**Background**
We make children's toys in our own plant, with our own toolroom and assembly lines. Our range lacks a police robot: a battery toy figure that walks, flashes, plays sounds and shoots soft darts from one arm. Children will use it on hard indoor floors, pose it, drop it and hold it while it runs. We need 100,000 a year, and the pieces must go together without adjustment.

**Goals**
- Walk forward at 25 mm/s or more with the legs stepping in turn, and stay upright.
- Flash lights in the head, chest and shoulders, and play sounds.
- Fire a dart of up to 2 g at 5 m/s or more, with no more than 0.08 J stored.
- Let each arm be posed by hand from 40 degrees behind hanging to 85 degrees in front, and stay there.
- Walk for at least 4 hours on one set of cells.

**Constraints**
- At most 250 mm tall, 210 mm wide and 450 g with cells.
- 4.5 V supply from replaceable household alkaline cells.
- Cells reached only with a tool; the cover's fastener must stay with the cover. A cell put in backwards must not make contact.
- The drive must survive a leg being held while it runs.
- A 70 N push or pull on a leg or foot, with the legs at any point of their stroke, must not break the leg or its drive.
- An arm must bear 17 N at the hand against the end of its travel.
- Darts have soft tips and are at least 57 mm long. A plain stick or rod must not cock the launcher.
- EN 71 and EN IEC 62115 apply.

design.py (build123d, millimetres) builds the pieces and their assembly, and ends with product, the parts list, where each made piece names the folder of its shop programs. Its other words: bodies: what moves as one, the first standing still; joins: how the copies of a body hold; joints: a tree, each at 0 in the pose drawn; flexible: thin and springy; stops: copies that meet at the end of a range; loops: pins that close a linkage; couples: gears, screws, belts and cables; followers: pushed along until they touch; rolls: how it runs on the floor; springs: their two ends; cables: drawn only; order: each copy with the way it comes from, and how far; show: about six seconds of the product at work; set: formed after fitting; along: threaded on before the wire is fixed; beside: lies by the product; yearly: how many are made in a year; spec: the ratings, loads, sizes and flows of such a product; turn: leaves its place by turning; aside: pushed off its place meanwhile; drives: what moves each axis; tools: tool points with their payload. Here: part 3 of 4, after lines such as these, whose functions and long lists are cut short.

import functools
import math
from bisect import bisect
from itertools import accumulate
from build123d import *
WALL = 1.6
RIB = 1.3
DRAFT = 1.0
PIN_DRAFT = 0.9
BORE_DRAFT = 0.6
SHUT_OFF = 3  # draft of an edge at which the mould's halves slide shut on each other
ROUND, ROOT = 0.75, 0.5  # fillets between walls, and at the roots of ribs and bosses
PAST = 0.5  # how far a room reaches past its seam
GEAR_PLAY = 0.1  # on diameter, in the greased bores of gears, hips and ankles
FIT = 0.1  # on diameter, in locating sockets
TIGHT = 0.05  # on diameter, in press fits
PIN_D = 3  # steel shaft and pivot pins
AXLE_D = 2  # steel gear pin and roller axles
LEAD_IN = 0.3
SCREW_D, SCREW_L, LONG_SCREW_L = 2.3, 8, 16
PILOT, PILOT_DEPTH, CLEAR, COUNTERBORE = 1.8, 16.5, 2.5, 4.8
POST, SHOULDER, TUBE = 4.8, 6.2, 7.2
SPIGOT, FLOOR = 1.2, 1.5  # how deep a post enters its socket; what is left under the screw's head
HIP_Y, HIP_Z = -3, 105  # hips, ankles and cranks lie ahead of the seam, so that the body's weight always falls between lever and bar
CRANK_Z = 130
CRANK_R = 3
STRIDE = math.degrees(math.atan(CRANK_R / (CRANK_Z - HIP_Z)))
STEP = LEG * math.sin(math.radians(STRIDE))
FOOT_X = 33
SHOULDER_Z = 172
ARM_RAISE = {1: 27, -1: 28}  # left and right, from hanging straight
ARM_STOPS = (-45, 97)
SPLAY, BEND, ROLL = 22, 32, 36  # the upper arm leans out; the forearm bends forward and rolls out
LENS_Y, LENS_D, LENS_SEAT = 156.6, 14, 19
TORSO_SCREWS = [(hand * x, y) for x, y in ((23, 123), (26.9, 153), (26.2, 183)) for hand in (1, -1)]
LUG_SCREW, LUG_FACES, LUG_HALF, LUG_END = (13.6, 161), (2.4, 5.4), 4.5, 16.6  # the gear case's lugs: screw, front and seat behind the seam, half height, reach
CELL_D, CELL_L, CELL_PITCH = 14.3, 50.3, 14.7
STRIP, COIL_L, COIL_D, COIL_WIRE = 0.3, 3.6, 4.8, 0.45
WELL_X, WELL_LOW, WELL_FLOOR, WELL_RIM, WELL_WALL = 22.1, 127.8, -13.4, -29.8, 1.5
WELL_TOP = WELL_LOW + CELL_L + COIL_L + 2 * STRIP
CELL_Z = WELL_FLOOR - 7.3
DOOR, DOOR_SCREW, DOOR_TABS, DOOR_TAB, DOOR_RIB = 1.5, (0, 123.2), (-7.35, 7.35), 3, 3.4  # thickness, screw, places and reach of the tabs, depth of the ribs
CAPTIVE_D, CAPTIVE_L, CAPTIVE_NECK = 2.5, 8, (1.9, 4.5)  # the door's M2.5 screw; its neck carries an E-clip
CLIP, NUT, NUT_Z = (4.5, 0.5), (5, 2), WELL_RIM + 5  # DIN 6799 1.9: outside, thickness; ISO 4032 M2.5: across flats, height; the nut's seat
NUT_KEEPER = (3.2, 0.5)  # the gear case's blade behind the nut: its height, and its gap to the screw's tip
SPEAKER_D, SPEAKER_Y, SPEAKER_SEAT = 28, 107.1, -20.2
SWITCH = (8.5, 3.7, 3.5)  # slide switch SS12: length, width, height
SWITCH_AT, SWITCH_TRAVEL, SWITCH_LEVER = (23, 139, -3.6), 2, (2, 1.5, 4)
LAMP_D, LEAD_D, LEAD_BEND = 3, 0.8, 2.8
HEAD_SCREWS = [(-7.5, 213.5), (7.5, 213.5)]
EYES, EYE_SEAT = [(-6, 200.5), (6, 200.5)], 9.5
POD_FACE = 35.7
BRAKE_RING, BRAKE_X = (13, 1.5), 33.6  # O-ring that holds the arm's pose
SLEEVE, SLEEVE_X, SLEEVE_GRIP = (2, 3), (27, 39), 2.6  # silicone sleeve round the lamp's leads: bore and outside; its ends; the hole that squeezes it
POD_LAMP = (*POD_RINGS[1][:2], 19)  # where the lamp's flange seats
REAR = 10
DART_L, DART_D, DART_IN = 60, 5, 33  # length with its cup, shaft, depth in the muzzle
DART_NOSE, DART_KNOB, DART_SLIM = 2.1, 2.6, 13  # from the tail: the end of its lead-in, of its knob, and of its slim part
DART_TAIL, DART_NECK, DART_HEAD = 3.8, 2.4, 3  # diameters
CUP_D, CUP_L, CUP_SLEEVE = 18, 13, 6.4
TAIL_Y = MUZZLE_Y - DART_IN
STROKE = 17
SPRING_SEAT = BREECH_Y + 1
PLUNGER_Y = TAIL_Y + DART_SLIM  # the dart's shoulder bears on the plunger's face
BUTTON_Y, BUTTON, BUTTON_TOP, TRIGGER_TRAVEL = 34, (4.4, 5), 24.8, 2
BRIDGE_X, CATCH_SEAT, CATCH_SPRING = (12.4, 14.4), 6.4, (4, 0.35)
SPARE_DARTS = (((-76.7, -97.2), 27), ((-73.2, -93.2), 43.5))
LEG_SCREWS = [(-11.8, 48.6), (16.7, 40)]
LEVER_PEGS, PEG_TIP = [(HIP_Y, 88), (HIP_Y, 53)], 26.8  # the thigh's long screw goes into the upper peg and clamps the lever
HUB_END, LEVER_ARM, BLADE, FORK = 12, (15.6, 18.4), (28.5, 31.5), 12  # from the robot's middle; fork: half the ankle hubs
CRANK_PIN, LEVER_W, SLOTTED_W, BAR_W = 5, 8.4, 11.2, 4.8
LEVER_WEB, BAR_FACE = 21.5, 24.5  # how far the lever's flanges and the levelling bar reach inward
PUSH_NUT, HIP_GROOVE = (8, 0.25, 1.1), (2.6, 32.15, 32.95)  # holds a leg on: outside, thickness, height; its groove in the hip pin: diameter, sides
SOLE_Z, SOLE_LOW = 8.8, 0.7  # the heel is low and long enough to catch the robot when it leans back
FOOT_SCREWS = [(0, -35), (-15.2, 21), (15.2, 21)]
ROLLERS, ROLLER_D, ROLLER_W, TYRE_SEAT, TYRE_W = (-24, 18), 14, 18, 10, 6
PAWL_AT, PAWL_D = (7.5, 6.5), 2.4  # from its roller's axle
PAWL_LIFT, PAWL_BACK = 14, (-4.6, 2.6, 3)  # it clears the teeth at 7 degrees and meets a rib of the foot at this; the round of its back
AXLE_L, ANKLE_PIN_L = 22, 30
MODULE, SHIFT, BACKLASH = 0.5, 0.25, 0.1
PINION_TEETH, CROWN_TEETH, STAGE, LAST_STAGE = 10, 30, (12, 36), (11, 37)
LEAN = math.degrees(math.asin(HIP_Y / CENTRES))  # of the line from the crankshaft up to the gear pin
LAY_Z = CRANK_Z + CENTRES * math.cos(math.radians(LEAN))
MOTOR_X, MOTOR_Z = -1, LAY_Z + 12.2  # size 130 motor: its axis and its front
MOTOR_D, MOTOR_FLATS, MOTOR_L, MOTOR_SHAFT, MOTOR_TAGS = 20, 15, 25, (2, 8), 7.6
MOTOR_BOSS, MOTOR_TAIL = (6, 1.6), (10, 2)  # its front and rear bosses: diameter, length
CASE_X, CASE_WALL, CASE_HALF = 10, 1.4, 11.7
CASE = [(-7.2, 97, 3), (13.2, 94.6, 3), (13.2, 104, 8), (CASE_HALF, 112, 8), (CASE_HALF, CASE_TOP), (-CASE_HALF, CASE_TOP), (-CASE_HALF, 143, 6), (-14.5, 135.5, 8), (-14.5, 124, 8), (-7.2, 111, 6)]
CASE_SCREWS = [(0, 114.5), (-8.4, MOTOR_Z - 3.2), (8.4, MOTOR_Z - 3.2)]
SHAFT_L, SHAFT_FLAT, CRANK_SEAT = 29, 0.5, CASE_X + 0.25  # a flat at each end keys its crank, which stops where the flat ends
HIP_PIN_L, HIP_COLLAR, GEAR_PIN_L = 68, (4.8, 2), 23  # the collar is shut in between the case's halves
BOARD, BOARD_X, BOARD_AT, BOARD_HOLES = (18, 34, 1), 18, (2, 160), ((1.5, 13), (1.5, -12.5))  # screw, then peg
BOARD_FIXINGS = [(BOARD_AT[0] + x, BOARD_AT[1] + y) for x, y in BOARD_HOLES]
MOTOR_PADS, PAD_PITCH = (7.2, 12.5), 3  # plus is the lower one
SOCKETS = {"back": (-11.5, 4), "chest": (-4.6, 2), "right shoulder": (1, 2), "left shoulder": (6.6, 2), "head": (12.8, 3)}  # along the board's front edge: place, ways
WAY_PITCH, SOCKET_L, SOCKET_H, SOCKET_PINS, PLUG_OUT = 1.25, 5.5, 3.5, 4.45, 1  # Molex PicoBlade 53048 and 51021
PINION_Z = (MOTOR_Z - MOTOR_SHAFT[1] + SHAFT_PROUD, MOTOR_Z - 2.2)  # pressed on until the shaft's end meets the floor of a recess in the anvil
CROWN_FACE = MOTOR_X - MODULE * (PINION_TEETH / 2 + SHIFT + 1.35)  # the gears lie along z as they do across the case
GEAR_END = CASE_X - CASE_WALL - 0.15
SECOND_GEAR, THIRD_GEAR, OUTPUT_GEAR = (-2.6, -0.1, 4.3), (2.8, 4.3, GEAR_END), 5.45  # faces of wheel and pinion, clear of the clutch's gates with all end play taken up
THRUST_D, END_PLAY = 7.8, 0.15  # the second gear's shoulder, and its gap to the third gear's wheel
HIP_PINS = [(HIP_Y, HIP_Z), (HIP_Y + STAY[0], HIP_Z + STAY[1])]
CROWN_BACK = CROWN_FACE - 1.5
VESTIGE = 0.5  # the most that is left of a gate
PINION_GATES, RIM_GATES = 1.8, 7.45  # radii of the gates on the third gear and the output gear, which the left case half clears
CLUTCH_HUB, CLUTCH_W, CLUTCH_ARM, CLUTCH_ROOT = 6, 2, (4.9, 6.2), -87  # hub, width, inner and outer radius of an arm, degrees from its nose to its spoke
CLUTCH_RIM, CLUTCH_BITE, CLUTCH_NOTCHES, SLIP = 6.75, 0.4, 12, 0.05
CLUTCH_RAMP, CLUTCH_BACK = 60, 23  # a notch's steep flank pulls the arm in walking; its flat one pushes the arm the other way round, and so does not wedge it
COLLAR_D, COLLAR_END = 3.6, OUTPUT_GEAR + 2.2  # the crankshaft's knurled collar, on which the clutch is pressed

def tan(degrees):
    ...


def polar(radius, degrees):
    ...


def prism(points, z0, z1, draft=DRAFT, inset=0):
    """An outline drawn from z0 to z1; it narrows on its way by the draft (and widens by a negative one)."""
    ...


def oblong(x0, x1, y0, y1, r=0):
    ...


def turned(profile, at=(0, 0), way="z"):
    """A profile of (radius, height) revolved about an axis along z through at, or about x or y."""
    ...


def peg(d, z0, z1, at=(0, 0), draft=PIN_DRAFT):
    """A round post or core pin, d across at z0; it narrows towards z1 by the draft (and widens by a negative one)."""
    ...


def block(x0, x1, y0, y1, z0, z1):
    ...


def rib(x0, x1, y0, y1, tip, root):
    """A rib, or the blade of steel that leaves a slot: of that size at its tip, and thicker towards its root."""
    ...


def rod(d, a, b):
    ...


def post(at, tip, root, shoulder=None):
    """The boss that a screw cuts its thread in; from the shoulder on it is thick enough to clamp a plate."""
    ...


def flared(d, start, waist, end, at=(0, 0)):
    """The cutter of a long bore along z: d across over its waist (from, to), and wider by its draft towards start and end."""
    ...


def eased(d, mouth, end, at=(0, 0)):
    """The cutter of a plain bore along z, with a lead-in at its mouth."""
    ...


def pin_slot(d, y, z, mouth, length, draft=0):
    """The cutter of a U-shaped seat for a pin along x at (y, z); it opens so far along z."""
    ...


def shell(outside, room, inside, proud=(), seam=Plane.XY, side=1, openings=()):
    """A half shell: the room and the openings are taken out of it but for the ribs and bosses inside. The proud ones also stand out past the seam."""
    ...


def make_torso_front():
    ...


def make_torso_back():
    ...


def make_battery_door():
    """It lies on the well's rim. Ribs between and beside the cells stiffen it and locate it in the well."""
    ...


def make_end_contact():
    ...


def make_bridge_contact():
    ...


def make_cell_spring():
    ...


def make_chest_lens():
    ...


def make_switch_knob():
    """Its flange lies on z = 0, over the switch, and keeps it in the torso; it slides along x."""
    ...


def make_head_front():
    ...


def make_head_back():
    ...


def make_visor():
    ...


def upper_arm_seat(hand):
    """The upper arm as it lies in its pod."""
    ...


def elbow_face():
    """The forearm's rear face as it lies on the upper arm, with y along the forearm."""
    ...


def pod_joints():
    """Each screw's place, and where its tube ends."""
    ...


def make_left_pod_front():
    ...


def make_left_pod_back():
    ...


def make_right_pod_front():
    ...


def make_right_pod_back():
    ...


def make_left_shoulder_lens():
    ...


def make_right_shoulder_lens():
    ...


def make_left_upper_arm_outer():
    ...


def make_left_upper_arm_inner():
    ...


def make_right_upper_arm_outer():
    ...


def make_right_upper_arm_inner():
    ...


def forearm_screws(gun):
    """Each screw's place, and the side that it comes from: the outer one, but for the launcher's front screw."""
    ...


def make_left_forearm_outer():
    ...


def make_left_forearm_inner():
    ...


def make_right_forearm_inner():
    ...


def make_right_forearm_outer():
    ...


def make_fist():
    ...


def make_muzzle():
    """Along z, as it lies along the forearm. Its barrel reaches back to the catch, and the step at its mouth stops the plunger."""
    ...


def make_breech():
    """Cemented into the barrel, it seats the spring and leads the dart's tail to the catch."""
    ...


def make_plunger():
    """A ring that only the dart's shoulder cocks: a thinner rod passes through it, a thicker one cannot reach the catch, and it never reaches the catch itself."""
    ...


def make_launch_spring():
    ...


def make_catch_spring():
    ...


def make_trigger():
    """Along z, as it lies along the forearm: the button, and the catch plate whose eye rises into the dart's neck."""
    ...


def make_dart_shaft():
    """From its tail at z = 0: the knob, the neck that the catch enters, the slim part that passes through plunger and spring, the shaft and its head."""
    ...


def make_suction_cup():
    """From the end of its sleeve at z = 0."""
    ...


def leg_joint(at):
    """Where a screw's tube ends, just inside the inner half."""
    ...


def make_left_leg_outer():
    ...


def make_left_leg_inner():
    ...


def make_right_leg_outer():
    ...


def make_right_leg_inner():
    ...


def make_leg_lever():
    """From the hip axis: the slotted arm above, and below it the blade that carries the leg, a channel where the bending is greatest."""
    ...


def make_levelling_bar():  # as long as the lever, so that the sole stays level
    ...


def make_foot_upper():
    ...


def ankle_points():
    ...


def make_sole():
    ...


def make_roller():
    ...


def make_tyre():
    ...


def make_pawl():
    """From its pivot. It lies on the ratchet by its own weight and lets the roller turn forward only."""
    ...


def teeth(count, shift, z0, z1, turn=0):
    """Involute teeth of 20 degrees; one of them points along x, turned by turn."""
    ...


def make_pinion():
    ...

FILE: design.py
def crown_tooth():
    """A face tooth along x: its flanks lie flatter towards the rim."""
    ends = [Wire.make_polygon([(r, -foot, CROWN_FACE - 0.1), (r, foot, CROWN_FACE - 0.1), (r, tip, CROWN_FACE + high), (r, -tip, CROWN_FACE + high)]) for r, foot, tip, high in ((7.3, 0.5, 0.16, 1.1), (8.3, 0.66, 0.12, 0.95))]
    return Solid.make_loft(ends, ruled=True)


def make_crown_gear():
    with BuildPart() as gear:
        add(turned([(0, -GEAR_END), (2.2, -GEAR_END), (2.3, CROWN_BACK), (8.45, CROWN_BACK), (8.45, CROWN_FACE), (0, CROWN_FACE)]))
        add([crown_tooth().moved(Rot(0, 0, 90 + (k + 0.5) * 360 / CROWN_TEETH)) for k in range(CROWN_TEETH)])
        add(teeth(STAGE[0], SHIFT, CROWN_FACE, 0.3, LEAN - 90))
        add(eased(AXLE_D + GEAR_PLAY, 0.3, -CASE_X), mode=Mode.SUBTRACT)
    return gear.part


def make_second_gear():
    """It spins freely on the crankshaft. Its shoulder runs against the third gear's wheel, so that the pinion's end, with its gates, touches nothing."""
    with BuildPart() as gear:
        add([peg(5.4, SECOND_GEAR[0], -GEAR_END), teeth(STAGE[1], -SHIFT, *SECOND_GEAR[:2], 90 + 180 / STAGE[1]), teeth(STAGE[0], SHIFT, *SECOND_GEAR[1:], 90)])
        add(peg(THRUST_D, THIRD_GEAR[0] - END_PLAY, SECOND_GEAR[1], draft=-PIN_DRAFT))
        add(eased(PIN_D + GEAR_PLAY, SECOND_GEAR[2], -CASE_X), mode=Mode.SUBTRACT)
    return gear.part


def make_third_gear():
    with BuildPart() as gear:
        add([peg(4.6, THIRD_GEAR[0], 0.45), teeth(STAGE[1], -SHIFT, *THIRD_GEAR[:2], -90 + 180 / STAGE[1]), teeth(LAST_STAGE[0], SHIFT, *THIRD_GEAR[1:], -90)])
        add(eased(AXLE_D + GEAR_PLAY, THIRD_GEAR[2], 0), mode=Mode.SUBTRACT)
    return gear.part


def clutch_tooth(tip, flat, root, back=CLUTCH_RAMP):
    """A nose of the clutch, or the notch that it sits in, along x."""
    return [(root, -flat - (tip - root) / tan(CLUTCH_RAMP)), (tip, -flat), (tip, flat), (root, flat + (tip - root) / tan(back))]


def make_output_gear():
    """It runs on the clutch's hub and drives it by the notches inside its rim."""
    web = OUTPUT_GEAR + CLUTCH_W + 0.1
    notch = prism(clutch_tooth(CLUTCH_RIM + CLUTCH_BITE + 0.05, 0.25, CLUTCH_RIM - 0.5, CLUTCH_BACK), OUTPUT_GEAR - 1, web, 0)
    with BuildPart() as gear:
        add(teeth(LAST_STAGE[1], -SHIFT, OUTPUT_GEAR, GEAR_END, 90 + 180 / LAST_STAGE[1]))
        add([peg(2 * CLUTCH_RIM, OUTPUT_GEAR - 1, web, draft=0), eased(CLUTCH_HUB + GEAR_PLAY, web, CASE_X)], mode=Mode.SUBTRACT)
        add([notch.moved(Rot(0, 0, k * 360 / CLUTCH_NOTCHES)) for k in range(CLUTCH_NOTCHES)], mode=Mode.SUBTRACT)
    return gear.part


def make_clutch():
    """Its noses click round in the output gear when a leg is held or forced. The step in its bore stops on the crankshaft's collar."""
    inner, outer = CLUTCH_ARM
    with BuildSketch() as arm:
        Polygon((0, 0), *(polar(2 * outer, a) for a in (CLUTCH_ROOT, 0, 9)), align=None)
        Circle(inner, mode=Mode.SUBTRACT)
        Rectangle(CLUTCH_RIM, 1.6, rotation=CLUTCH_ROOT, align=(Align.MIN, Align.CENTER))  # its spoke
        Circle(outer, mode=Mode.INTERSECT)
        Polygon(*clutch_tooth(CLUTCH_RIM + CLUTCH_BITE, 0.25, outer - 0.2), align=None)
    with BuildPart() as clutch:
        with BuildSketch(Plane.XY.offset(OUTPUT_GEAR)) as star:
            Circle(CLUTCH_HUB / 2)
            with PolarLocations(0, 3):
                add(arm.sketch)
            fillet([corner for edge in star.edges().filter_by(GeomType.LINE) for corner in edge.vertices() if math.hypot(corner.X, corner.Y) < inner + 0.01], ROUND)
        extrude(amount=CLUTCH_W)
        add(peg(CLUTCH_HUB, OUTPUT_GEAR + CLUTCH_W, GEAR_END, draft=0))
        add([eased(COLLAR_D - TIGHT, OUTPUT_GEAR, COLLAR_END), peg(PIN_D + FIT, OUTPUT_GEAR, CASE_X, draft=0)], mode=Mode.SUBTRACT)
    return clutch.part


def make_crank():
    """Its pin lies along x, square to the flat in its bore: the two on the shaft's flats stand 180 degrees apart."""
    face, r = LEVER_ARM[0] - 0.3, CRANK_R + CRANK_PIN / 2 + 0.4
    flat = block(-3, 3, PIN_D / 2 - SHAFT_FLAT - TIGHT / 2, 3, 0, 30)
    with BuildPart() as crank:
        add(turned([(0, CRANK_SEAT), (3.3, CRANK_SEAT), (3.4, face - 2), (r, face - 2), (r, face), (0, face)]))
        add(turned([(0, face), (CRANK_PIN / 2, face), (CRANK_PIN / 2, LEVER_ARM[1]), (CRANK_PIN / 2 - 0.4, LEVER_ARM[1] + 0.4), (0, LEVER_ARM[1] + 0.4)], (CRANK_R, 0)))
        add([eased(PIN_D - TIGHT, CRANK_SEAT, SHAFT_L / 2 + 0.1) - flat, peg(2, face, 30, (CRANK_R, 0), 0)], mode=Mode.SUBTRACT)
    return crank.part


def pin(d, length):
    with BuildPart() as wire:
        Cylinder(d / 2, length)
        chamfer(wire.edges().filter_by(GeomType.CIRCLE), LEAD_IN)
    return wire.part


def make_crankshaft():
    """Only its collar is knurled, so that the second gear and both bearings pass over smooth wire."""
    with BuildPart() as shaft:
        add([pin(PIN_D, SHAFT_L), peg(COLLAR_D, OUTPUT_GEAR, COLLAR_END, draft=0)])
        add([block(-3, 3, -3, SHAFT_FLAT - PIN_D / 2, hand * CRANK_SEAT, hand * SHAFT_L) for hand in (1, -1)], mode=Mode.SUBTRACT)
    return shaft.part


def make_gear_pin():
    return pin(AXLE_D, GEAR_PIN_L)


def make_hip_pin():
    d, a, b = HIP_GROOVE
    with BuildPart() as hip:
        add(pin(PIN_D, HIP_PIN_L))
        Cylinder(HIP_COLLAR[0] / 2, HIP_COLLAR[1])
        add([turned([(d / 2, hand * a), (PIN_D, hand * a), (PIN_D, hand * b), (d / 2, hand * b)]) for hand in (1, -1)], mode=Mode.SUBTRACT)
    return hip.part


def make_ankle_pin():
    """Its upper end is knurled, and goes in last."""
    return pin(PIN_D, ANKLE_PIN_L)


def make_roller_axle():
    return pin(AXLE_D, AXLE_L)


def case_form(side, inset=0):
    return prism(CASE, MOTOR_X - side * PAST * (inset > 0), side * (CASE_X - inset), DRAFT, inset)


def terminal_windows(side, grown=0):
    top = MOTOR_Z + MOTOR_L
    return [prism(oblong(*sorted((hand * (MOTOR_TAGS - 1.3), hand * 15)), top - 3, top + 5), MOTOR_X - side, side * 15, -SHUT_OFF, -grown) for hand in (1, -1)]


def case_lug(side):
    """Screwed to the torso's back through its slot; its bevelled corners lead it in between the seat's cheeks."""
    (x, y), (front, seat), h, r = LUG_SCREW, LUG_FACES, LUG_HALF, CLEAR / 2
    lug = prism([(front, y - h), (seat - 0.8, y - h), (seat, y - h + 0.8), (seat, y + h - 0.8), (seat - 0.8, y + h), (front, y + h)], side * (CASE_X - 0.5), side * LUG_END, 0)
    return lug - pin_slot(CLEAR, y, side * x, side * 6, 20)


def nut_keeper():
    """It reaches into the pocket of the door's nut, so that the screw cannot push the nut out of its reach."""
    y, (high, gap) = DOOR_SCREW[1], NUT_KEEPER
    return prism(oblong(CASE_HALF - 0.8, -WELL_RIM - CAPTIVE_L - gap, y - high / 2, y + high / 2, LEAD_IN), MOTOR_X, -MOTOR_X)


def gate_track(z, half):
    """A ring about the crankshaft, with sloping sides, that rises from z over the output gear's gates."""
    return turned([(RIM_GATES + way * (half + slope), z + rise) for way, slope, rise in ((-1, 0.6, -0.1), (1, 0.6, -0.1), (1, 0, VESTIGE), (-1, 0, VESTIGE))], (HIP_Y, CRANK_Z))

def case_half(side):
    """The left half grips the pins and takes their collars; in the right one they slip, and a pad backs the crown gear where the pinion meshes."""
    root, top, wall = side * CASE_X, MOTOR_Z + MOTOR_L, side * (CASE_X - CASE_WALL)
    pin_mouth = wall + VESTIGE * (side > 0)
    land, fit = sorted((side * (CASE_X - 2.8), root)), -TIGHT if side > 0 else FIT
    inside = [rib(-CASE_HALF, CASE_HALF, MOTOR_Z - 1.4, MOTOR_Z - 0.2, MOTOR_X, root), *(peg(HIP_COLLAR[0] + 2, MOTOR_X, root, at, -PIN_DRAFT) for at in HIP_PINS)]
    if side > 0:
        flat = MOTOR_X + MOTOR_FLATS / 2 + 0.1
        inside += [*(rib(-6, 6, MOTOR_Z + y - RIB / 2, MOTOR_Z + y + RIB / 2, flat, root) for y in (4.5, 16)), *(post(at, MOTOR_X, root) for at in CASE_SCREWS)]
    else:
        inside += [peg(2.6, CROWN_BACK - 0.05, root, (0, LAY_Z + 7), -PIN_DRAFT), *(peg(POST, MOTOR_X, root, at, -PIN_DRAFT) for at in CASE_SCREWS)]
    mouth = HIP_COLLAR[1] / 2 + 0.05 if side > 0 else MOTOR_X
    with BuildPart() as half:
        add(shell(case_form(side), case_form(side, CASE_WALL), inside))
        add([peg(AXLE_D + 2.6, side * (CASE_X - 0.5), side * (GEAR_PIN_L / 2 + 1.3), (0, LAY_Z)), case_lug(side)])
        add(terminal_windows(side), mode=Mode.SUBTRACT)
        add([rod(d + FIT, (0, y - 2, MOTOR_X), (0, y + 3, MOTOR_X)) for d, y in ((MOTOR_BOSS[0], MOTOR_Z), (MOTOR_TAIL[0], top))], mode=Mode.SUBTRACT)
        add([eased(PIN_D + GEAR_PLAY, wall, side * 15, (HIP_Y, CRANK_Z)), eased(AXLE_D + fit, pin_mouth, side * (GEAR_PIN_L / 2 + 0.1 * (side < 0)), (0, LAY_Z))], mode=Mode.SUBTRACT)
        add([cutter for at in HIP_PINS for cutter in (flared(PIN_D + fit, -15, land, 15, at), peg(PIN_D + 0.9, mouth, mouth + side * 0.6, at, 45))], mode=Mode.SUBTRACT)
        if side > 0:  # the bead and the dish that clear the gears' gates, the nut's keeper, the collars' seats, and the board's boss and peg
            add([gate_track(root, 1.3), nut_keeper()])
            add([gate_track(wall, 0.8), peg(2 * PINION_GATES + 1.4, wall + VESTIGE, wall - 0.1, (0, LAY_Z), -5)], mode=Mode.SUBTRACT)
            add([peg(HIP_COLLAR[0] + FIT, MOTOR_X - 1, mouth, at, 0) for at in HIP_PINS], mode=Mode.SUBTRACT)
            add([peg(POST, BOARD_X, CASE_X - 0.5, at, -PIN_DRAFT) for at in BOARD_FIXINGS])
            add(peg(2.3, BOARD_X, BOARD_X + 2, BOARD_FIXINGS[1], 0))
            add([peg(PILOT, BOARD_X, CASE_X, BOARD_FIXINGS[0], BORE_DRAFT), peg(2.4, CASE_X - 2, BOARD_X - 1.2, BOARD_FIXINGS[1])], mode=Mode.SUBTRACT)
        else:
            add([peg(CLEAR, root, 0, at, -BORE_DRAFT) for at in CASE_SCREWS], mode=Mode.SUBTRACT)
    return half.part


def make_gear_case_left():
    return case_half(1)


def make_gear_case_right():
    return case_half(-1)


def make_board():
    with BuildPart() as board:
        with BuildSketch():
            RectangleRounded(*BOARD[:2], 1)
            with Locations(*BOARD_HOLES):
                Circle(CLEAR / 2, mode=Mode.SUBTRACT)
        extrude(amount=BOARD[2])
    return board.part


# ---------------------------------------------------------------- bought parts


def pan_screw(shank, r, high):
    """Its shank is a profile from the tip up to the head."""
    with BuildPart() as pan:
        add(turned([*shank, (r, 0), (r, high - 0.8), (r - 0.75, high), (0, high)]))
        with Locations((0, 0, high)):
            Box(2.2, 0.5, 2, mode=Mode.SUBTRACT)
            Box(0.5, 2.2, 2, mode=Mode.SUBTRACT)
    return pan.part


def screw(length):
    r = SCREW_D / 2
    return pan_screw([(0, -length), (0.25, -length), (r, 1.84 - length), (r, 0)], 2.2, 1.9)


def make_door_screw():
    r, neck, end = CAPTIVE_D / 2, CAPTIVE_NECK[0] / 2, -CAPTIVE_NECK[1]
    return pan_screw([(0, -CAPTIVE_L), (r - 0.3, -CAPTIVE_L), (r, 0.3 - CAPTIVE_L), (r, end), (neck, end), (neck, 0)], 2.5, 2.1)


def make_door_clip():
    """It opens towards +x."""
    with BuildPart() as clip:
        with BuildSketch():
            Circle(CLIP[0] / 2)
            Circle(CAPTIVE_NECK[0] / 2, mode=Mode.SUBTRACT)
            Rectangle(CLIP[0], CAPTIVE_NECK[0] - 0.26, align=(Align.MIN, Align.CENTER), mode=Mode.SUBTRACT)
        extrude(amount=CLIP[1])
    return clip.part


def make_door_nut():
    with BuildPart() as nut:
        with BuildSketch():
            RegularPolygon(NUT[0] / 2, 6, major_radius=False)
            Circle(CAPTIVE_D / 2, mode=Mode.SUBTRACT)
        extrude(amount=NUT[1])
    return nut.part


def make_push_nut():
    """Its six teeth lean the way the pin passes, and spring into the pin's groove."""
    (outside, t, high), bore = PUSH_NUT, HIP_GROOVE[0] / 2 + 0.02
    with BuildPart() as nut:
        add(turned([(outside / 2, 0), (outside / 2, t), (2.9, t), (bore, high + t), (bore, high), (2.8, 0)]))
        with PolarLocations(1.9, 6):
            Box(1.6, 0.3, 4, mode=Mode.SUBTRACT)
    return nut.part


def socket_width(ways):
    return WAY_PITCH * (ways - 1) + 3


def plug_nose(ways, grown=0):
    """What enters the socket along x, with the key that lets it in one way up."""
    half, end = socket_width(ways) / 2 - 0.6 + grown, 3 + grown
    return [block(0, end, -half, half, 0.5 - grown, SOCKET_H - 0.9 + grown), block(0, end, -0.5 - grown, 0.5 + grown, 1, SOCKET_H - 0.4 + grown)]


def socket(ways):
    """It stands on z = 0 with its mouth at x = 0, and holds its plug by friction."""
    with BuildPart() as header:
        Box(SOCKET_L, socket_width(ways), SOCKET_H, align=(Align.MIN, Align.CENTER, Align.MIN))
        add(plug_nose(ways, -0.015), mode=Mode.SUBTRACT)
    return header.part


def plug(ways):
    half = socket_width(ways) / 2
    with BuildPart() as housing:
        add([block(-PLUG_OUT, 0, -half, half, 0.3, SOCKET_H), *plug_nose(ways)])
    return housing.part


def make_lamp_socket():
    return socket(2)


def make_head_socket():
    return socket(3)


def make_supply_socket():
    return socket(4)


def make_lamp_plug():
    return plug(2)


def make_head_plug():
    return plug(3)


def make_supply_plug():
    return plug(4)


def make_screw():
    return screw(SCREW_L)


def make_long_screw():
    return screw(LONG_SCREW_L)


def make_cell():
    r = CELL_D / 2
    with BuildPart() as cell:
        add(turned([(0, 0), (r - 0.4, 0), (r, 0.5), (r, CELL_L - 1.7), (r - 0.4, CELL_L - 1.2), (2.55, CELL_L - 1.2), (2.55, CELL_L), (0, CELL_L)]))
    return cell.part


def make_lamp():
    with BuildPart() as lamp:
        with BuildSketch(Plane.XZ):
            with BuildLine():
                Polyline((0, 5.16), (0, 0), (1.9, 0), (1.9, 1), (LAMP_D / 2, 1), (LAMP_D / 2, 3.66))
                RadiusArc((LAMP_D / 2, 3.66), (0, 5.16), -LAMP_D / 2)
            make_face()
        revolve(axis=Axis.Z)
        with Locations((-1.25, 0, -2), (1.25, 0, -2)):
            Box(0.5, 0.5, 4)
    return lamp.part


def make_friction_ring():
    with BuildPart() as ring:
        Torus(sum(BRAKE_RING) / 2, BRAKE_RING[1] / 2)
    return ring.part


def make_sleeve():
    with BuildPart() as sleeve:
        with BuildSketch():
            Circle(SLEEVE[1] / 2)
            Circle(SLEEVE[0] / 2, mode=Mode.SUBTRACT)
        extrude(amount=(SLEEVE_X[1] - SLEEVE_X[0]) / 2, both=True)
    return sleeve.part


def make_motor():
    """Its front lies on z = 0, its flats face along y."""
    top = Align.CENTER, Align.CENTER, Align.MAX
    with BuildPart() as motor:
        for less, z, length in ((0, 0, MOTOR_L - 5), (1, 5 - MOTOR_L, 5)):  # the can, then its plastic end cap
            with BuildSketch(Plane.XY.offset(z)):
                Circle((MOTOR_D - less) / 2)
                Rectangle(MOTOR_D + 1, MOTOR_FLATS - less, mode=Mode.INTERSECT)
            extrude(amount=-length)
        fillet(motor.faces().sort_by(Axis.Z)[-1].edges(), 0.9)
        Cylinder(MOTOR_BOSS[0] / 2, MOTOR_BOSS[1], align=(Align.CENTER, Align.CENTER, Align.MIN))
        Cylinder(MOTOR_SHAFT[0] / 2 + 0.02, 5.2, mode=Mode.SUBTRACT)
        with Locations((0, 0, -MOTOR_L)):
            Cylinder(MOTOR_TAIL[0] / 2, MOTOR_TAIL[1], align=top)
        with Locations((-MOTOR_TAGS, 0, -MOTOR_L), (MOTOR_TAGS, 0, -MOTOR_L)):
            Box(0.4, 2, 3, align=top)
    return motor.part


def make_motor_shaft():
    with BuildPart() as shaft:
        with Locations((0, 0, -2.5)):
            Cylinder(MOTOR_SHAFT[0] / 2, MOTOR_SHAFT[1] + 2.5, align=(Align.CENTER, Align.CENTER, Align.MIN))
        chamfer(shaft.edges().group_by(Axis.Z)[-1], 0.2)
    return shaft.part


def make_speaker():
    """Its rim lies on z = 0 and it sounds towards +z; the terminals lie at -y."""
    r = SPEAKER_D / 2
    with BuildPart() as speaker:
        add(turned([(0, -5), (6.3, -5), (6.75, -4.5), (6.75, -3.1), (11.4, -3.1), (r - 2.3, -1.1), (r, -1.1), (r, 0), (r - 2, 0), (r - 2, -0.4), (r - 3.8, -0.2), (4.9, -1.7), (3, -0.9), (0, -0.6)]))
        with Locations((0, -8.9, -3.4)):
            Box(5.2, 3.6, 0.6)
    return speaker.part


def make_switch():
    length, width, high = SWITCH
    with BuildPart() as switch:
        Box(length, width, high, align=(Align.CENTER, Align.CENTER, Align.MIN))
        with Locations((0, 0, high)):
            Box(SWITCH_LEVER[0] + SWITCH_TRAVEL + 0.1, SWITCH_LEVER[1] + 0.1, 2, mode=Mode.SUBTRACT)
        with Locations(*[(2.5 * k, 0, -1.6) for k in (-1, 0, 1)]):
            Box(0.6, 0.4, 3.2)
    return switch.part


def make_switch_lever():
    with BuildPart() as lever:
        with Locations((0, 0, SWITCH[2] - 0.95)):
            Box(*SWITCH_LEVER[:2], SWITCH_LEVER[2] + 0.95, align=(Align.CENTER, Align.CENTER, Align.MIN))
    return lever.part


# ---------------------------------------------------------------- places; hand is 1 for the robot's left and -1 for its right

HANDS = (1, -1)
FRONT = Rot(90, 0, 0)
SIDE = Plane.YZ.location
ALONG = Rot(-90, 0, 0)  # lays a piece's z along the forearm
OVER = Rot(180, 0, 0)
MOTOR = Pos(MOTOR_X, 0, MOTOR_Z) * Rot(0, 0, 90) * OVER
SWITCH_PLACE = FRONT * Pos(*SWITCH_AT) * Rot(0, 90, 0)
KNOB_PLACE = SWITCH_PLACE * Pos(SWITCH_TRAVEL / 2, 0, 0)
BOARD_PLACE = SIDE * Pos(*BOARD_AT, BOARD_X)
SOCKET_PLACES = {name: BOARD_PLACE * Pos(-BOARD[0] / 2, y, BOARD[2]) for name, (y, ways) in SOCKETS.items()}
LAMP_SOCKETS = [SOCKET_PLACES[name] for name in ("chest", "left shoulder", "right shoulder")]
CRANK_AXIS, LAY_AXIS = Pos(0, HIP_Y, CRANK_Z) * SIDE, Pos(0, 0, LAY_Z) * SIDE
MESHED = Rot(0, 0, LEAN)
DOOR_PLACE = FRONT * Pos(*DOOR_SCREW, WELL_RIM)


def arm_place(hand):
    return Pos(0, 0, SHOULDER_Z) * Rot(-ARM_RAISE[hand], 0, 0) * FRONT


def upper_arm_place(hand):
    return arm_place(hand) * upper_arm_seat(hand)


def forearm_place(hand):
    return upper_arm_place(hand) * elbow_face() * Rot(0, -hand * ROLL, 0) * Pos(0, -REAR)


def leg_place(hand):
    return Pos(0, HIP_Y, HIP_Z) * Rot(hand * STRIDE, 0, 0) * Pos(0, -HIP_Y, -HIP_Z) * SIDE


def link_place(hand, at):
    """A lever or a bar, hung on its pin; the right one is turned round."""
    return Pos(0, *at) * Rot(hand * STRIDE, 0, 0) * SIDE * Rot(0, 90 - 90 * hand, 0)


def foot_place(hand):
    return Pos(hand * FOOT_X, hand * STEP, 0)


def end_wall(x, top):
    """On the battery well's top or bottom wall, with z along the cells and y towards the door."""
    return Plane((x, -WELL_FLOOR, WELL_TOP if top else WELL_LOW), x_dir=(-1 if top else 1, 0, 0), z_dir=(0, 0, -1 if top else 1)).location


def spare_dart(tail, heading):
    """It lies on its tail and on the rim of its cup."""
    lean = math.atan((CUP_D - DART_TAIL) / 2 / (DART_L - 0.7 - DART_NOSE))
    return Pos(*tail, DART_TAIL / 2 * math.cos(lean) - DART_NOSE * math.sin(lean)) * Rot(0, 0, heading) * Rot(90 - math.degrees(lean), 0, 0)


GUN_AXIS = forearm_place(-1) * ALONG
DARTS = [GUN_AXIS * Pos(0, 0, TAIL_Y), *(spare_dart(*dart) for dart in SPARE_DARTS)]
AXLES = [foot_place(hand) * Pos(0, y, ROLLER_D / 2) * SIDE for hand in HANDS for y in ROLLERS]
MINUS_ENDS = [end_wall(k * CELL_PITCH, k == 0) * Pos(0, WELL_FLOOR - CELL_Z, STRIP) for k in (-1, 0, 1)]
LAMPS = [
    *(FRONT * Pos(*at, EYE_SEAT - 1) for at in EYES),
    FRONT * Pos(0, LENS_Y, LENS_SEAT - 2.4),
    *(arm_place(hand) * Pos(hand * POD_LAMP[0], POD_LAMP[1], POD_LAMP[2] - 1) * Rot(0, 0, 90) for hand in HANDS),
]
SEAT = SPIGOT + FLOOR  # from a tube's mouth to its screw's head
SCREWS = {
    "torso": [FRONT * Pos(*at, -SEAT) * OVER for at in TORSO_SCREWS],
    "head": [FRONT * Pos(*at, -SEAT) * OVER for at in HEAD_SCREWS],
    **{f"pod {hand}": [arm_place(hand) * Pos(hand * x, y, z - SEAT) * OVER for (x, y), z in pod_joints()] for hand in HANDS},
    **{f"forearm {hand} {side}": [forearm_place(hand) * Rot(90 - 90 * side, 0, 0) * Pos(x, side * y, SEAT) for (x, y), way in forearm_screws(hand < 0) if way == side] for hand, side in ((1, 1), (-1, 1), (-1, -1))},
    **{f"leg {hand}": [leg_place(hand) * Pos(*at, hand * (leg_joint(at) - SEAT)) * Rot(90 + 90 * hand, 0, 0) for at in LEG_SCREWS] for hand in HANDS},
    **{f"foot {hand}": [foot_place(hand) * Pos(*at, SOLE_Z - SEAT) * OVER for at in FOOT_SCREWS] for hand in HANDS},
    "case": [FRONT * Pos(hand * LUG_SCREW[0], LUG_SCREW[1], -LUG_FACES[0]) for hand in HANDS],
    "board": [SIDE * Pos(*BOARD_FIXINGS[0], BOARD_X + BOARD[2])],
}
LONG_SCREWS = [
    *(leg_place(hand) * Pos(*LEVER_PEGS[0], hand * (LEVER_WEB - SEAT)) * Rot(90 + 90 * hand, 0, 0) for hand in HANDS),
    *(SIDE * Pos(*at, -CASE_X) * OVER for at in CASE_SCREWS),
]

if __name__ == "__main__":
    foot_upper, sole, roller, tyre, pawl, axle, ankle_pin = make_foot_upper(), make_sole(), make_roller(), make_tyre(), make_pawl(), make_roller_axle(), make_ankle_pin()
    lever, bar, crank, hip_pin, tapping, lamp = make_leg_lever(), make_levelling_bar(), make_crank(), make_hip_pin(), make_screw(), make_lamp()
    assembly = Compound(children=[
        FRONT * make_torso_back(),  # Torso back-1
        FRONT * make_torso_front(),  # Torso front-1
        FRONT * Pos(0, LENS_Y, LENS_SEAT) * make_chest_lens(),  # Chest lens-1
        FRONT * make_battery_door(),  # Battery door-1
        DOOR_PLACE * OVER * make_door_screw(),  # Door screw-1
        DOOR_PLACE * Pos(0, 0, DOOR + 0.1) * Rot(0, 0, 90) * make_door_clip(),  # Door clip-1
        FRONT * Pos(*DOOR_SCREW, NUT_Z) * make_door_nut(),  # Door nut-1
        *[end_wall(x, top) * make_end_contact() for x, top in ((CELL_PITCH, True), (-CELL_PITCH, False))],  # End contact
        *[end_wall(x, top) * make_bridge_contact() for x, top in ((-CELL_PITCH / 2, True), (CELL_PITCH / 2, False))],  # Bridge contact
        *[place * make_cell_spring() for place in MINUS_ENDS],  # Cell spring
        *[place * Pos(0, 0, COIL_L) * make_cell() for place in MINUS_ENDS],  # Cell
        FRONT * Pos(0, SPEAKER_Y, SPEAKER_SEAT) * OVER * make_speaker(),  # Speaker-1
        SWITCH_PLACE * make_switch(),  # Switch-1
        KNOB_PLACE * make_switch_lever(),  # Switch lever-1
        KNOB_PLACE * Pos(0, 0, SWITCH[2] + 0.1) * make_switch_knob(),  # Switch knob-1
        BOARD_PLACE * make_board(),  # Board-1
        SOCKET_PLACES["back"] * make_supply_socket(),  # Supply socket-1
        SOCKET_PLACES["back"] * make_supply_plug(),  # Supply plug-1
        SOCKET_PLACES["head"] * make_head_socket(),  # Head socket-1
        SOCKET_PLACES["head"] * make_head_plug(),  # Head plug-1
        *[place * make_lamp_socket() for place in LAMP_SOCKETS],  # Lamp socket
        *[place * make_lamp_plug() for place in LAMP_SOCKETS],  # Lamp plug
        *[place * lamp for place in LAMPS],  # Lamp
        FRONT * make_head_front(),  # Head front-1
        FRONT * make_head_back(),  # Head back-1
        FRONT * make_visor(),  # Visor-1
        SIDE * make_gear_case_left(),  # Gear case left-1
        SIDE * make_gear_case_right(),  # Gear case right-1
        MOTOR * make_motor(),  # Motor-1
        MOTOR * make_motor_shaft(),  # Motor shaft-1
        Pos(MOTOR_X, 0, PINION_Z[0]) * make_pinion(),  # Pinion-1
        LAY_AXIS * make_crown_gear(),  # Crown gear-1
        CRANK_AXIS * MESHED * make_second_gear(),  # Second gear-1
        LAY_AXIS * MESHED * make_third_gear(),  # Third gear-1
        CRANK_AXIS * MESHED * make_output_gear(),  # Output gear-1
        CRANK_AXIS * MESHED * make_clutch(),  # Clutch-1
        LAY_AXIS * make_gear_pin(),  # Gear pin-1
        CRANK_AXIS * make_crankshaft(),  # Crankshaft-1
        *[CRANK_AXIS * (OVER if hand < 0 else Rot(0, 0, 180)) * crank for hand in HANDS],  # Crank
        *[Pos(0, *at) * SIDE * hip_pin for at in HIP_PINS],  # Hip pin
        *[link_place(hand, HIP_PINS[0]) * lever for hand in HANDS],  # Leg lever
        *[link_place(hand, HIP_PINS[1]) * bar for hand in HANDS],  # Levelling bar
        *[link_place(hand, HIP_PINS[0]) * Pos(0, 0, BLADE[1]) * make_push_nut() for hand in HANDS],  # Push nut
        leg_place(1) * make_left_leg_outer(),  # Left leg outer-1
        leg_place(1) * make_left_leg_inner(),  # Left leg inner-1
        leg_place(-1) * make_right_leg_outer(),  # Right leg outer-1
        leg_place(-1) * make_right_leg_inner(),  # Right leg inner-1
        *[foot_place(hand) * foot_upper for hand in HANDS],  # Foot upper
        *[foot_place(hand) * sole for hand in HANDS],  # Sole
        *[foot_place(hand) * Pos(0, *at) * Rot(0, 90 * hand, 0) * ankle_pin for hand in HANDS for at in ankle_points()],  # Ankle pin
        *[place * axle for place in AXLES],  # Roller axle
        *[place * roller for place in AXLES],  # Roller
        *[place * turn * Pos(0, 0, ROLLER_W / 2 - TYRE_W) * tyre for place in AXLES for turn in (Rot(0, 0, 0), OVER)],  # Tyre
        *[place * Pos(*PAWL_AT) * pawl for place in AXLES],  # Pawl
        arm_place(1) * make_left_pod_front(),  # Left pod front-1
        arm_place(1) * make_left_pod_back(),  # Left pod back-1
        arm_place(1) * make_left_shoulder_lens(),  # Left shoulder lens-1
        upper_arm_place(1) * make_left_upper_arm_outer(),  # Left upper arm outer-1
        upper_arm_place(1) * make_left_upper_arm_inner(),  # Left upper arm inner-1
        arm_place(-1) * make_right_pod_front(),  # Right pod front-1
        arm_place(-1) * make_right_pod_back(),  # Right pod back-1
        arm_place(-1) * make_right_shoulder_lens(),  # Right shoulder lens-1
        upper_arm_place(-1) * make_right_upper_arm_outer(),  # Right upper arm outer-1
        upper_arm_place(-1) * make_right_upper_arm_inner(),  # Right upper arm inner-1
        *[Pos(hand * BRAKE_X, 0, SHOULDER_Z) * SIDE * make_friction_ring() for hand in HANDS],  # Friction ring
        *[Pos(hand * sum(SLEEVE_X) / 2, 0, SHOULDER_Z) * SIDE * make_sleeve() for hand in HANDS],  # Sleeve
        forearm_place(1) * make_left_forearm_outer(),  # Left forearm outer-1
        forearm_place(1) * make_left_forearm_inner(),  # Left forearm inner-1
        forearm_place(1) * make_fist(),  # Fist-1
        forearm_place(-1) * make_right_forearm_inner(),  # Right forearm inner-1
        forearm_place(-1) * make_right_forearm_outer(),  # Right forearm outer-1
        GUN_AXIS * make_muzzle(),  # Muzzle-1
        GUN_AXIS * make_breech(),  # Breech-1
        GUN_AXIS * make_plunger(),  # Plunger-1
        GUN_AXIS * Pos(0, 0, SPRING_SEAT) * make_launch_spring(),  # Launch spring-1
        GUN_AXIS * make_trigger(),  # Trigger-1
        GUN_AXIS * Pos(CATCH_SEAT, 0, BUTTON_Y) * Rot(0, 90, 0) * make_catch_spring(),  # Catch spring-1
        *[place * make_dart_shaft() for place in DARTS],  # Dart shaft
        *[place * Pos(0, 0, DART_L - CUP_L) * make_suction_cup() for place in DARTS],  # Suction cup
        *[place * tapping for places in SCREWS.values() for place in places],  # Screw
        *[place * make_long_screw() for place in LONG_SCREWS],  # Long screw
    ])


# ---------------------------------------------------------------- product


def copies(name, *numbers):
    return [f"{name}-{n}" for n in numbers]


def screws(group):
    first = sum(map(len, list(SCREWS.values())[:list(SCREWS).index(group)]))
    return copies("Screw", *range(first + 1, first + 1 + len(SCREWS[group])))


def point(place, x=0, y=0, z=0):
    return [round(v, 3) for v in (place * Pos(x, y, z)).position]


def bearing(place, x=0, y=0, z=1):
    return [round(v, 5) for v in (place * Pos(x, y, z)).position - place.position]


def put(names, direction=None, travel=20):
    step = {"put": [names] if isinstance(names, str) else names}
    return {**step, "from": list(direction), "travel": travel} if direction else step


def group(name, *steps):
    return {"group": name, "steps": list(steps)}


def hinge(name, on, at, axis=(1, 0, 0), moves=None, **more):
    return {"name": name, "type": "hinge", "on": on, "moves": moves or name, "at": list(at), "axis": list(axis), **more}


def slide(name, on, at, axis, ends, **more):
    return {**hinge(name, on, at, axis, range=list(ends), **more), "type": "slide"}


def made(material, finish, *names):
    return {name: {"folder": name.lower().replace(" ", "_"), "material": material, "finish": finish} for name in names}


UP, DOWN, AHEAD, BEHIND, LEFT, RIGHT = (0, 0, 1), (0, 0, -1), (0, -1, 0), (0, 1, 0), (1, 0, 0), (-1, 0, 0)
SIDES = ((1, "left", 1), (-1, "right", 2))  # hand, name, copy
SWING = math.degrees(math.asin(CRANK_R / (CRANK_Z - HIP_Z)))
RATIO = CROWN_TEETH / PINION_TEETH * (STAGE[1] / STAGE[0]) ** 2 * LAST_STAGE[1] / LAST_STAGE[0]
STALL, FREE_RPM, EFFICIENCY = 0.0015, 6800, 0.6  # the motor's N m and speed at 4.5 V, and the train's efficiency


def leg_bodies(hand, side, n):
    rollers = (2 * n - 1, 2 * n)
    return {
        f"{side} leg": [f"Leg lever-{n}", f"Push nut-{n}", f"{side.title()} leg outer-1", f"{side.title()} leg inner-1", f"Long screw-{n}", *screws(f"leg {hand}")],
        f"{side} bar": [f"Levelling bar-{n}"],
        f"{side} foot": [f"Sole-{n}", f"Foot upper-{n}", *copies("Ankle pin", *rollers), *copies("Roller axle", *rollers), *screws(f"foot {hand}")],
        **{f"roller {k}": [f"Roller-{k}", *copies("Tyre", 2 * k - 1, 2 * k)] for k in rollers},
        **{f"pawl {k}": [f"Pawl-{k}"] for k in rollers},
    }


def arm_body(hand, side, n):
    shells = [f"{side.title()} {part}-1" for part in ("pod front", "pod back", "shoulder lens", "upper arm outer", "upper arm inner", "forearm outer", "forearm inner")]
    held = ["Fist-1"] if hand > 0 else ["Muzzle-1", "Breech-1", "Launch spring-1", "Catch spring-1", *screws("forearm -1 -1")]
    return [*shells, *held, f"Lamp-{3 + n}", f"Friction ring-{n}", f"Sleeve-{n}", *screws(f"pod {hand}"), *screws(f"forearm {hand} 1")]


def leg_joints(hand, side, n):
    swing = [-SWING - hand * STRIDE, SWING - hand * STRIDE]
    return [
        hinge(f"{side} hip", "torso", (hand * LEVER_ARM[1], *HIP_PINS[0]), moves=f"{side} leg", range=swing),
        hinge(f"{side} bar", "torso", (hand * LEVER_ARM[1], *HIP_PINS[1]), range=swing),
        hinge(f"{side} ankle", f"{side} leg", point(foot_place(hand), 0, *ankle_points()[0]), moves=f"{side} foot", range=[-swing[1], -swing[0]]),
        *(hinge(f"roller {k}", f"{side} foot", point(AXLES[k - 1])) for k in (2 * n - 1, 2 * n)),
        *(hinge(f"pawl {k}", f"{side} foot", point(AXLES[k - 1], *PAWL_AT), range=[-PAWL_LIFT, 0.5]) for k in (2 * n - 1, 2 * n)),
    ]


def leg_loops(hand, side, n):
    return [
        {"between": [f"{side} leg", "crank"], "type": "slot", "at": [hand * sum(LEVER_ARM) / 2, HIP_Y - hand * CRANK_R, CRANK_Z], "axis": [1, 0, 0], "along": bearing(leg_place(hand), 0, 1, 0)},
        {"between": [f"{side} bar", f"{side} foot"], "at": point(foot_place(hand), 0, *ankle_points()[1]), "axis": [1, 0, 0]},
    ]


def leg_order(hand, side, n):
    rollers, out, inward = (2 * n - 1, 2 * n), (hand, 0, 0), (-hand, 0, 0)
    along, aside = Vector(bearing(leg_place(hand), 0, 1, 0)), Vector(-hand * 12, -hand * 0.7, 0)
    over = [Vector(0, 0, 4), along * 40, aside, along * 100]  # the foot upper comes down over the lever and the bar
    return [
        *(group(f"roller {k}", put(f"Roller-{k}"), put(f"Tyre-{2 * k - 1}", LEFT, 10), put(f"Tyre-{2 * k}", RIGHT, 10), put(f"Roller axle-{k}", LEFT, 25)) for k in rollers),
        group(f"{side} leg outer", put(f"{side.title()} leg outer-1"), put(f"Push nut-{n}", inward, 25)),
        group(
            f"{side} leg",
            put(f"Sole-{n}"),
            *(put(f"@roller {k}", UP, 30) for k in rollers),
            put(copies("Pawl", *rollers), UP),
            put(f"Leg lever-{n}", UP), put(f"Ankle pin-{rollers[0]}", out, 35),
            put(f"Levelling bar-{n}", bearing(leg_place(hand), 0.28, 0.96, 0)), put(f"Ankle pin-{rollers[1]}", out, 35),
            {"put": [f"Foot upper-{n}"], "path": [list(move) for move in over]},
            put(screws(f"foot {hand}"), DOWN),
            put(f"@{side} leg outer", out, 30), put(f"{side.title()} leg inner-1", inward, 40),
            put([f"Long screw-{n}", *screws(f"leg {hand}")], inward, 30),
        ),
    ]


def arm_order(hand, side, n):
    name, arm, upper, fore = side.title(), arm_place(hand), upper_arm_place(hand), forearm_place(hand)
    if hand > 0:
        first, last, inside = "inner", "outer", [put("Fist-1", bearing(fore), 30)]
    else:
        first, last, inside = "outer", "inner", [put("@trigger", bearing(fore), 25), put("@launcher", bearing(fore), 35)]
    far_screws = [put(screws("forearm -1 -1"), bearing(fore, z=-1), 30)] if hand < 0 else []
    return [
        group(f"{side} upper arm", put(f"{name} upper arm inner-1"), put(f"{name} upper arm outer-1", bearing(upper, z=hand), 10)),
        group(f"{side} pod front", put(f"{name} pod front-1"), put(f"{name} shoulder lens-1", bearing(arm), 15), put(f"Lamp-{3 + n}", bearing(arm, z=-1), 25)),
        group(
            f"{side} arm",
            put(f"{name} forearm {first}-1"), *inside, put(f"@{side} upper arm", bearing(fore), 25),
            put(f"{name} forearm {last}-1", bearing(fore), 25), put(screws(f"forearm {hand} 1"), bearing(fore), 30), *far_screws,
            put(f"@{side} pod front", bearing(arm), 25), put(f"Sleeve-{n}", bearing(arm, z=-1), 20),
            put(f"{name} pod back-1", bearing(arm, z=-1), 20), put(screws(f"pod {hand}"), bearing(arm, z=-1), 35),
            put(f"Friction ring-{n}", (-hand, 0, 0), 10),
        ),
    ]


def lead(colour, *corners):
    """A 30 AWG lead in straight runs and round bends, past corners (x, y, z) in the torso, or (body, corner)."""
    bodies, at = zip(*((p[0], Vector(*p[1])) if isinstance(p[0], str) else ("torso", Vector(*p)) for p in corners))
    runs = [(b - a).normalized() for a, b in zip(at, at[1:])]
    stops = []
    for body, p, u, v in zip(bodies, at, [runs[0], *runs], [*runs, runs[-1]]):
        turn = u.get_angle(v)
        reach = LEAD_BEND * tan(turn / 2)
        middle = body, p + (v - u) * reach / (2 + (u + v).length), (u + v).normalized()
        stops += [(body, p - u * reach, u), middle, (body, p + v * reach, v)] if turn > 25 else [middle]
    return {"d": LEAD_D, "finish": f"{colour} plastic", "through": [[body, [round(c, 2) for c in p], [round(c, 3) for c in way]] for body, p, way in stops]}


def from_pad(pole, rise):
    x, y = MOTOR_PADS
    return [point(BOARD_PLACE, x, y - pole * PAD_PITCH / 2, BOARD[2] + z) for z in (0.1, rise)]


def from_plug(name, way, reach=3.2):
    """Straight out of a plug; its ways count from the top."""
    y = WAY_PITCH * ((SOCKETS[name][1] + 1) / 2 - way)
    return [point(SOCKET_PLACES[name], -PLUG_OUT - x, y, SOCKET_H / 2) for x in (0, reach)]


def to_lamp(n, pole, body="torso"):
    return [(body, point(LAMPS[n - 1], pole * 1.25, 0, z)) for z in (-8, -4)]


def leads(pole):
    """The plus (1) or the minus (-1) lead from the board to each load."""
    colour, d, way = "red" if pole > 0 else "black", 0.5 * pole, 1 if pole > 0 else 2
    stub = lambda hand, side: [
        *((hand * x, 0, SHOULDER_Z + d) for x in (23.6, SLEEVE_X[0])),
        *((f"{side} arm", point(arm_place(hand), hand * x, d)) for x in (POD_FACE + WALL / 2, SLEEVE_X[1] + 3.5)),
    ]
    pin = point(LAMPS[2], pole * 1.25, pole * 0.25, -2)
    slack = [(14 + d, CHASE, 152.5 + d), (-19 + d, CHASE + 1, 152.5 + d), (-19 + d, CHASE + 1, 161.5 - d)]  # the chest can lie beside the back while it is plugged in
    return [
        lead(colour, *from_plug("chest", way), *slack, (pin[0], pin[1] + 0.5 + d, 161.5 - d), pin),
        lead(colour, *from_plug("left shoulder", way, 3.6 - d), (23.8 - d, -11 + d, SHOULDER_Z + d), *stub(1, "left"), *to_lamp(4, pole, "left arm")),
        lead(colour, *from_plug("right shoulder", way, 4.5), (12, CHASE, 165 + d), (-17, CHASE + 1, 168 + d), (-23.6, -7, SHOULDER_Z + d), *stub(-1, "right"), *to_lamp(5, pole, "right arm")),
        lead(colour, *from_pad(pole, 4.4 + d), *([] if pole > 0 else [(22.9, 4, 178.5)]), (22.4 + d, pole * MOTOR_TAGS, 180.6), *((x, pole * MOTOR_TAGS, 181.2) for x in (12, MOTOR_X + 1))),
        lead(colour, *from_plug("back", way, 3.7 + d), (14 - d, -12 - d, 143.9 + d), (14 - d, 10.3, 143.9 + d), (12.6 - d, 10.3, 126), (9.5, 15, 119 + 2 * d), (-pole * 1.8, 16.2, SPEAKER_Y + 8.9)),
    ]


def head_leads():
    """Each eye has its own plus lead; a link in the helmet joins their cathodes."""
    neck = lambda k: [(15 - k, -10.5, 178 - k), (12 - k, -2 - k, 181.6), (4.5, -2 - k, 181.6)]
    return [
        lead("red", *from_plug("head", 1), *neck(-1), *to_lamp(1, 1)),
        lead("red", *from_plug("head", 2), *neck(0), (4.5, -2, 191), *to_lamp(2, 1)),
        lead("black", *from_plug("head", 3), *neck(1), (4.5, -3, 191), *to_lamp(2, -1)),
        lead("black", *to_lamp(2, -1)[::-1], *to_lamp(1, -1)),
    ]


CHASE = -14.6  # leads cross the chest here, ahead of the gear case
TAIL_AT = -WELL_FLOOR - WELL_WALL - STRIP - LEAD_D / 2  # where a lead lies on a contact's bent tail
SWITCH_PINS = [[point(SWITCH_PLACE, 2.5 * k, y, -2.4) for y in (0.2, 5.5)] for k in (0, -1)]
BORE_AXIS, BUTTON_WAY = bearing(GUN_AXIS), bearing(GUN_AXIS, -1, 0, 0)
WHITE, BLACK, SMOKED, NATURAL = "#f1f0ea plastic", "#151517 plastic", "#17171b plastic", "#e9e6da plastic"
SOCKET_COPIES = ["Supply socket-1", "Head socket-1", *copies("Lamp socket", 1, 2, 3)]

SLIDE_SWITCH, DC_MOTOR = "slide switch SPDT 8.5x3.7, 2 mm travel, lever 4, 0.5 A", "DC motor 130, 6 V 9100 rpm, knurled shaft"

product = {
    "name": "Walking police toy robot with dart launcher",
    "yearly": 100000,
    "pieces": {
        **made("ABS", WHITE, "Torso back", "Torso front", "Battery door", "Head front", "Head back", "Foot upper", "Sole", "Trigger",
               *(f"{side} {part}" for side in ("Left", "Right") for part in ("leg outer", "leg inner", "pod front", "pod back", "forearm outer", "forearm inner"))),
        **made("ABS", "#a6a8ae plastic", *(f"{side} upper arm {half}" for side in ("Left", "Right") for half in ("outer", "inner"))),
        **made("ABS", BLACK, "Fist", "Muzzle", "Breech"),
        **made("PA6", NATURAL, "Gear case left", "Gear case right", "Leg lever"),
        **made("ABS", "#b3121f plastic", "Switch knob"),
        **made("PC", SMOKED, "Visor", "Chest lens", "Left shoulder lens", "Right shoulder lens"),  # smoked and clear: black until a lamp shines through
        **made("acetal (POM)", NATURAL, "Pinion", "Crown gear", "Second gear", "Third gear", "Output gear", "Clutch", "Crank", "Levelling bar", "Roller", "Pawl", "Plunger"),
        **made("PP", "#3c3d42 plastic", "Dart shaft"),
        **made("TPE", "#ff6a2b plastic", "Suction cup"),
        **made("TPE", "black rubber", "Tyre"),
        **made("cold-heading steel C10C", "zinc steel", "Gear pin", "Ankle pin", "Roller axle"),
        **made("bolt steel 23MnB4", "zinc steel", "Hip pin", "Crankshaft"),
        **{name: {**piece, "set": True} for name, piece in made("brass C260", "nickel", "End contact", "Bridge contact").items()},
        **made("spring steel", "nickel", "Cell spring"),
        **made("spring steel", "steel", "Launch spring", "Catch spring"),
        **made("FR4", "green", "Board"),
        "Motor": {"bought": DC_MOTOR, "finish": "zinc steel", "material": "steel", "grams": 16.6},
        "Motor shaft": {"bought": DC_MOTOR, "finish": "steel", "material": "steel", "grams": 0.27},
        "Switch": {"bought": SLIDE_SWITCH, "finish": "nickel", "material": "steel", "grams": 0.3},
        "Switch lever": {"bought": SLIDE_SWITCH, "finish": "black plastic", "material": "acetal (POM)", "grams": 0.02},
        "Speaker": {"bought": "speaker 28 mm 8 ohm 0.5 W", "finish": "zinc steel", "material": "steel", "grams": 5.5},
        "Lamp": {"bought": "LED 3", "finish": "clear"},
        "Cell": {"bought": "CELL AA", "grams": 23},  # alkaline
        "Sleeve": {"bought": "silicone sleeving {}x{}".format(*SLEEVE), "finish": "white rubber", "material": "silicone", "grams": 0.05},
        "Friction ring": {"bought": "ORING {}x{}".format(*BRAKE_RING)},
        "Door screw": {"bought": "captive pan head screw M2.5x8, necked", "finish": "zinc steel", "material": "steel", "grams": 0.45,
                       "threads": [{"male": True, "d": CAPTIVE_D, "pitch": 0.45, "from": [0, 0, -CAPTIVE_NECK[1]], "to": [0, 0, -CAPTIVE_L]}]},
        "Door clip": {"bought": f"DIN6799 {CAPTIVE_NECK[0]}", "flexible": True},
        "Door nut": {"bought": f"ISO4032 M{CAPTIVE_D}"},
        "Push nut": {"bought": "push-on retaining washer 3x8", "finish": "blackened steel", "material": "spring steel", "grams": 0.08, "flexible": True},
        **{f"{name} {part}": {"bought": f"Molex PicoBlade {series} {kind}, {ways} ways, 1 A", "finish": NATURAL, "material": "PA6", "grams": round(grams * (ways + 1), 2)}
           for name, ways in (("Lamp", 2), ("Head", 3), ("Supply", 4)) for part, series, kind, grams in (("socket", 53048, "right-angle connector", 0.025), ("plug", 51021, "crimp connector plug", 0.015))},
        "Screw": {"bought": f"TAPPING {SCREW_D}x{SCREW_L}"},
        "Long screw": {"bought": f"TAPPING {SCREW_D}x{LONG_SCREW_L}"},
    },
    "bodies": {
        "torso": ["Torso back-1"],
        "rotor": ["Motor shaft-1", "Pinion-1"],
        "crown gear": ["Crown gear-1"],
        "second gear": ["Second gear-1"],
        "third gear": ["Third gear-1"],
        "crank": ["Crankshaft-1", "Clutch-1", "Output gear-1", "Crank-1", "Crank-2"],
        **leg_bodies(*SIDES[0]),
        **leg_bodies(*SIDES[1]),
        "left arm": arm_body(*SIDES[0]),
        "right arm": arm_body(*SIDES[1]),
        "trigger": ["Trigger-1"],
        "plunger": ["Plunger-1"],
        "dart": ["Dart shaft-1", "Suction cup-1"],
        "switch": ["Switch lever-1", "Switch knob-1"],
    },
    "joins": [
        ["Pinion-1", "Motor shaft-1", "press"],
        *([name, "Crankshaft-1", "press"] for name in ("Clutch-1", "Crank-1", "Crank-2")),
        *([name, "Gear case left-1", "press"] for name in ("Gear pin-1", "Hip pin-1", "Hip pin-2")),
        *([f"Ankle pin-{n}", f"Sole-{(n + 1) // 2}", "press"] for n in range(1, 5)),
        ["Door nut-1", "Torso back-1", "press"],
        ["Door clip-1", "Door screw-1", "snap"],
        ["Breech-1", "Muzzle-1", "glue"],
        *([f"{side} upper arm outer-1", f"{side} upper arm inner-1", "glue"] for side in ("Left", "Right")),
        *([name, "Board-1", "solder"] for name in SOCKET_COPIES),
        *([name.replace("socket", "plug"), name, "press"] for name in SOCKET_COPIES),
        *([name, "Torso back-1", "stake"] for name in (*copies("End contact", 1, 2), *copies("Bridge contact", 1, 2))),
        *([f"Cell spring-{n}", contact, "solder"] for n, contact in ((1, "End contact-2"), (2, "Bridge contact-1"), (3, "Bridge contact-2"))),
        ["Switch knob-1", "Switch lever-1", "press"],
        ["Speaker-1", "Torso back-1", "glue"],
        ["Chest lens-1", "Torso front-1", "glue"],
        ["Visor-1", "Head front-1", "glue"],
        *([f"{side} shoulder lens-1", f"{side} pod front-1", "glue"] for side in ("Left", "Right")),
        *([f"Lamp-{n}", socket, "glue"] for n, socket in enumerate(("Visor-1", "Visor-1", "Torso front-1", "Left shoulder lens-1", "Right shoulder lens-1"), 1)),
        *([f"Tyre-{n}", f"Roller-{(n + 1) // 2}", "press"] for n in range(1, 9)),
        *([f"Suction cup-{n}", f"Dart shaft-{n}", "overmould"] for n in (1, 2, 3)),
        *([f"Sleeve-{n}", f"{side.title()} pod back-1", "clamp"] for hand, side, n in SIDES),
    ],
    "joints": [
        hinge("crank", "torso", point(CRANK_AXIS)),
        hinge("third gear", "torso", (0, 0, LAY_Z)),
        hinge("second gear", "torso", point(CRANK_AXIS)),
        hinge("crown gear", "torso", (0, 0, LAY_Z)),
        hinge("rotor", "torso", point(MOTOR), UP),
        *leg_joints(*SIDES[0]),
        *leg_joints(*SIDES[1]),
        *(hinge(f"{side} shoulder", "torso", (hand * BRAKE_X, 0, SHOULDER_Z), RIGHT, f"{side} arm", range=[end - ARM_RAISE[hand] for end in ARM_STOPS], holds_by=[f"Friction ring-{n}", "Torso back-1"]) for hand, side, n in SIDES),
        slide("trigger", "right arm", point(GUN_AXIS, BUTTON_TOP, 0, BUTTON_Y), BUTTON_WAY, (0, TRIGGER_TRAVEL)),
        slide("dart", "right arm", point(DARTS[0]), BORE_AXIS, (0, 100), comes_out=True, after={"trigger": TRIGGER_TRAVEL}),
        slide("plunger", "right arm", point(GUN_AXIS, z=PLUNGER_Y), BORE_AXIS, (0, STROKE)),
        slide("switch", "torso", point(KNOB_PLACE, z=SWITCH[2]), AHEAD, (0, SWITCH_TRAVEL)),
    ],
    "stops": [
        *({"joint": f"{side} shoulder", "at": end - ARM_RAISE[hand], "between": [f"{side.title()} pod {half}-1", f"Torso {half}-1"]} for hand, side, n in SIDES for end, half in zip(ARM_STOPS, ("back", "front"))),
        {"joint": "plunger", "at": STROKE, "between": ["Plunger-1", "Muzzle-1"]},
        *({"joint": f"pawl {k}", "at": -PAWL_LIFT, "between": [f"Pawl-{k}", f"Foot upper-{(k + 1) // 2}"]} for k in range(1, 5)),
    ],
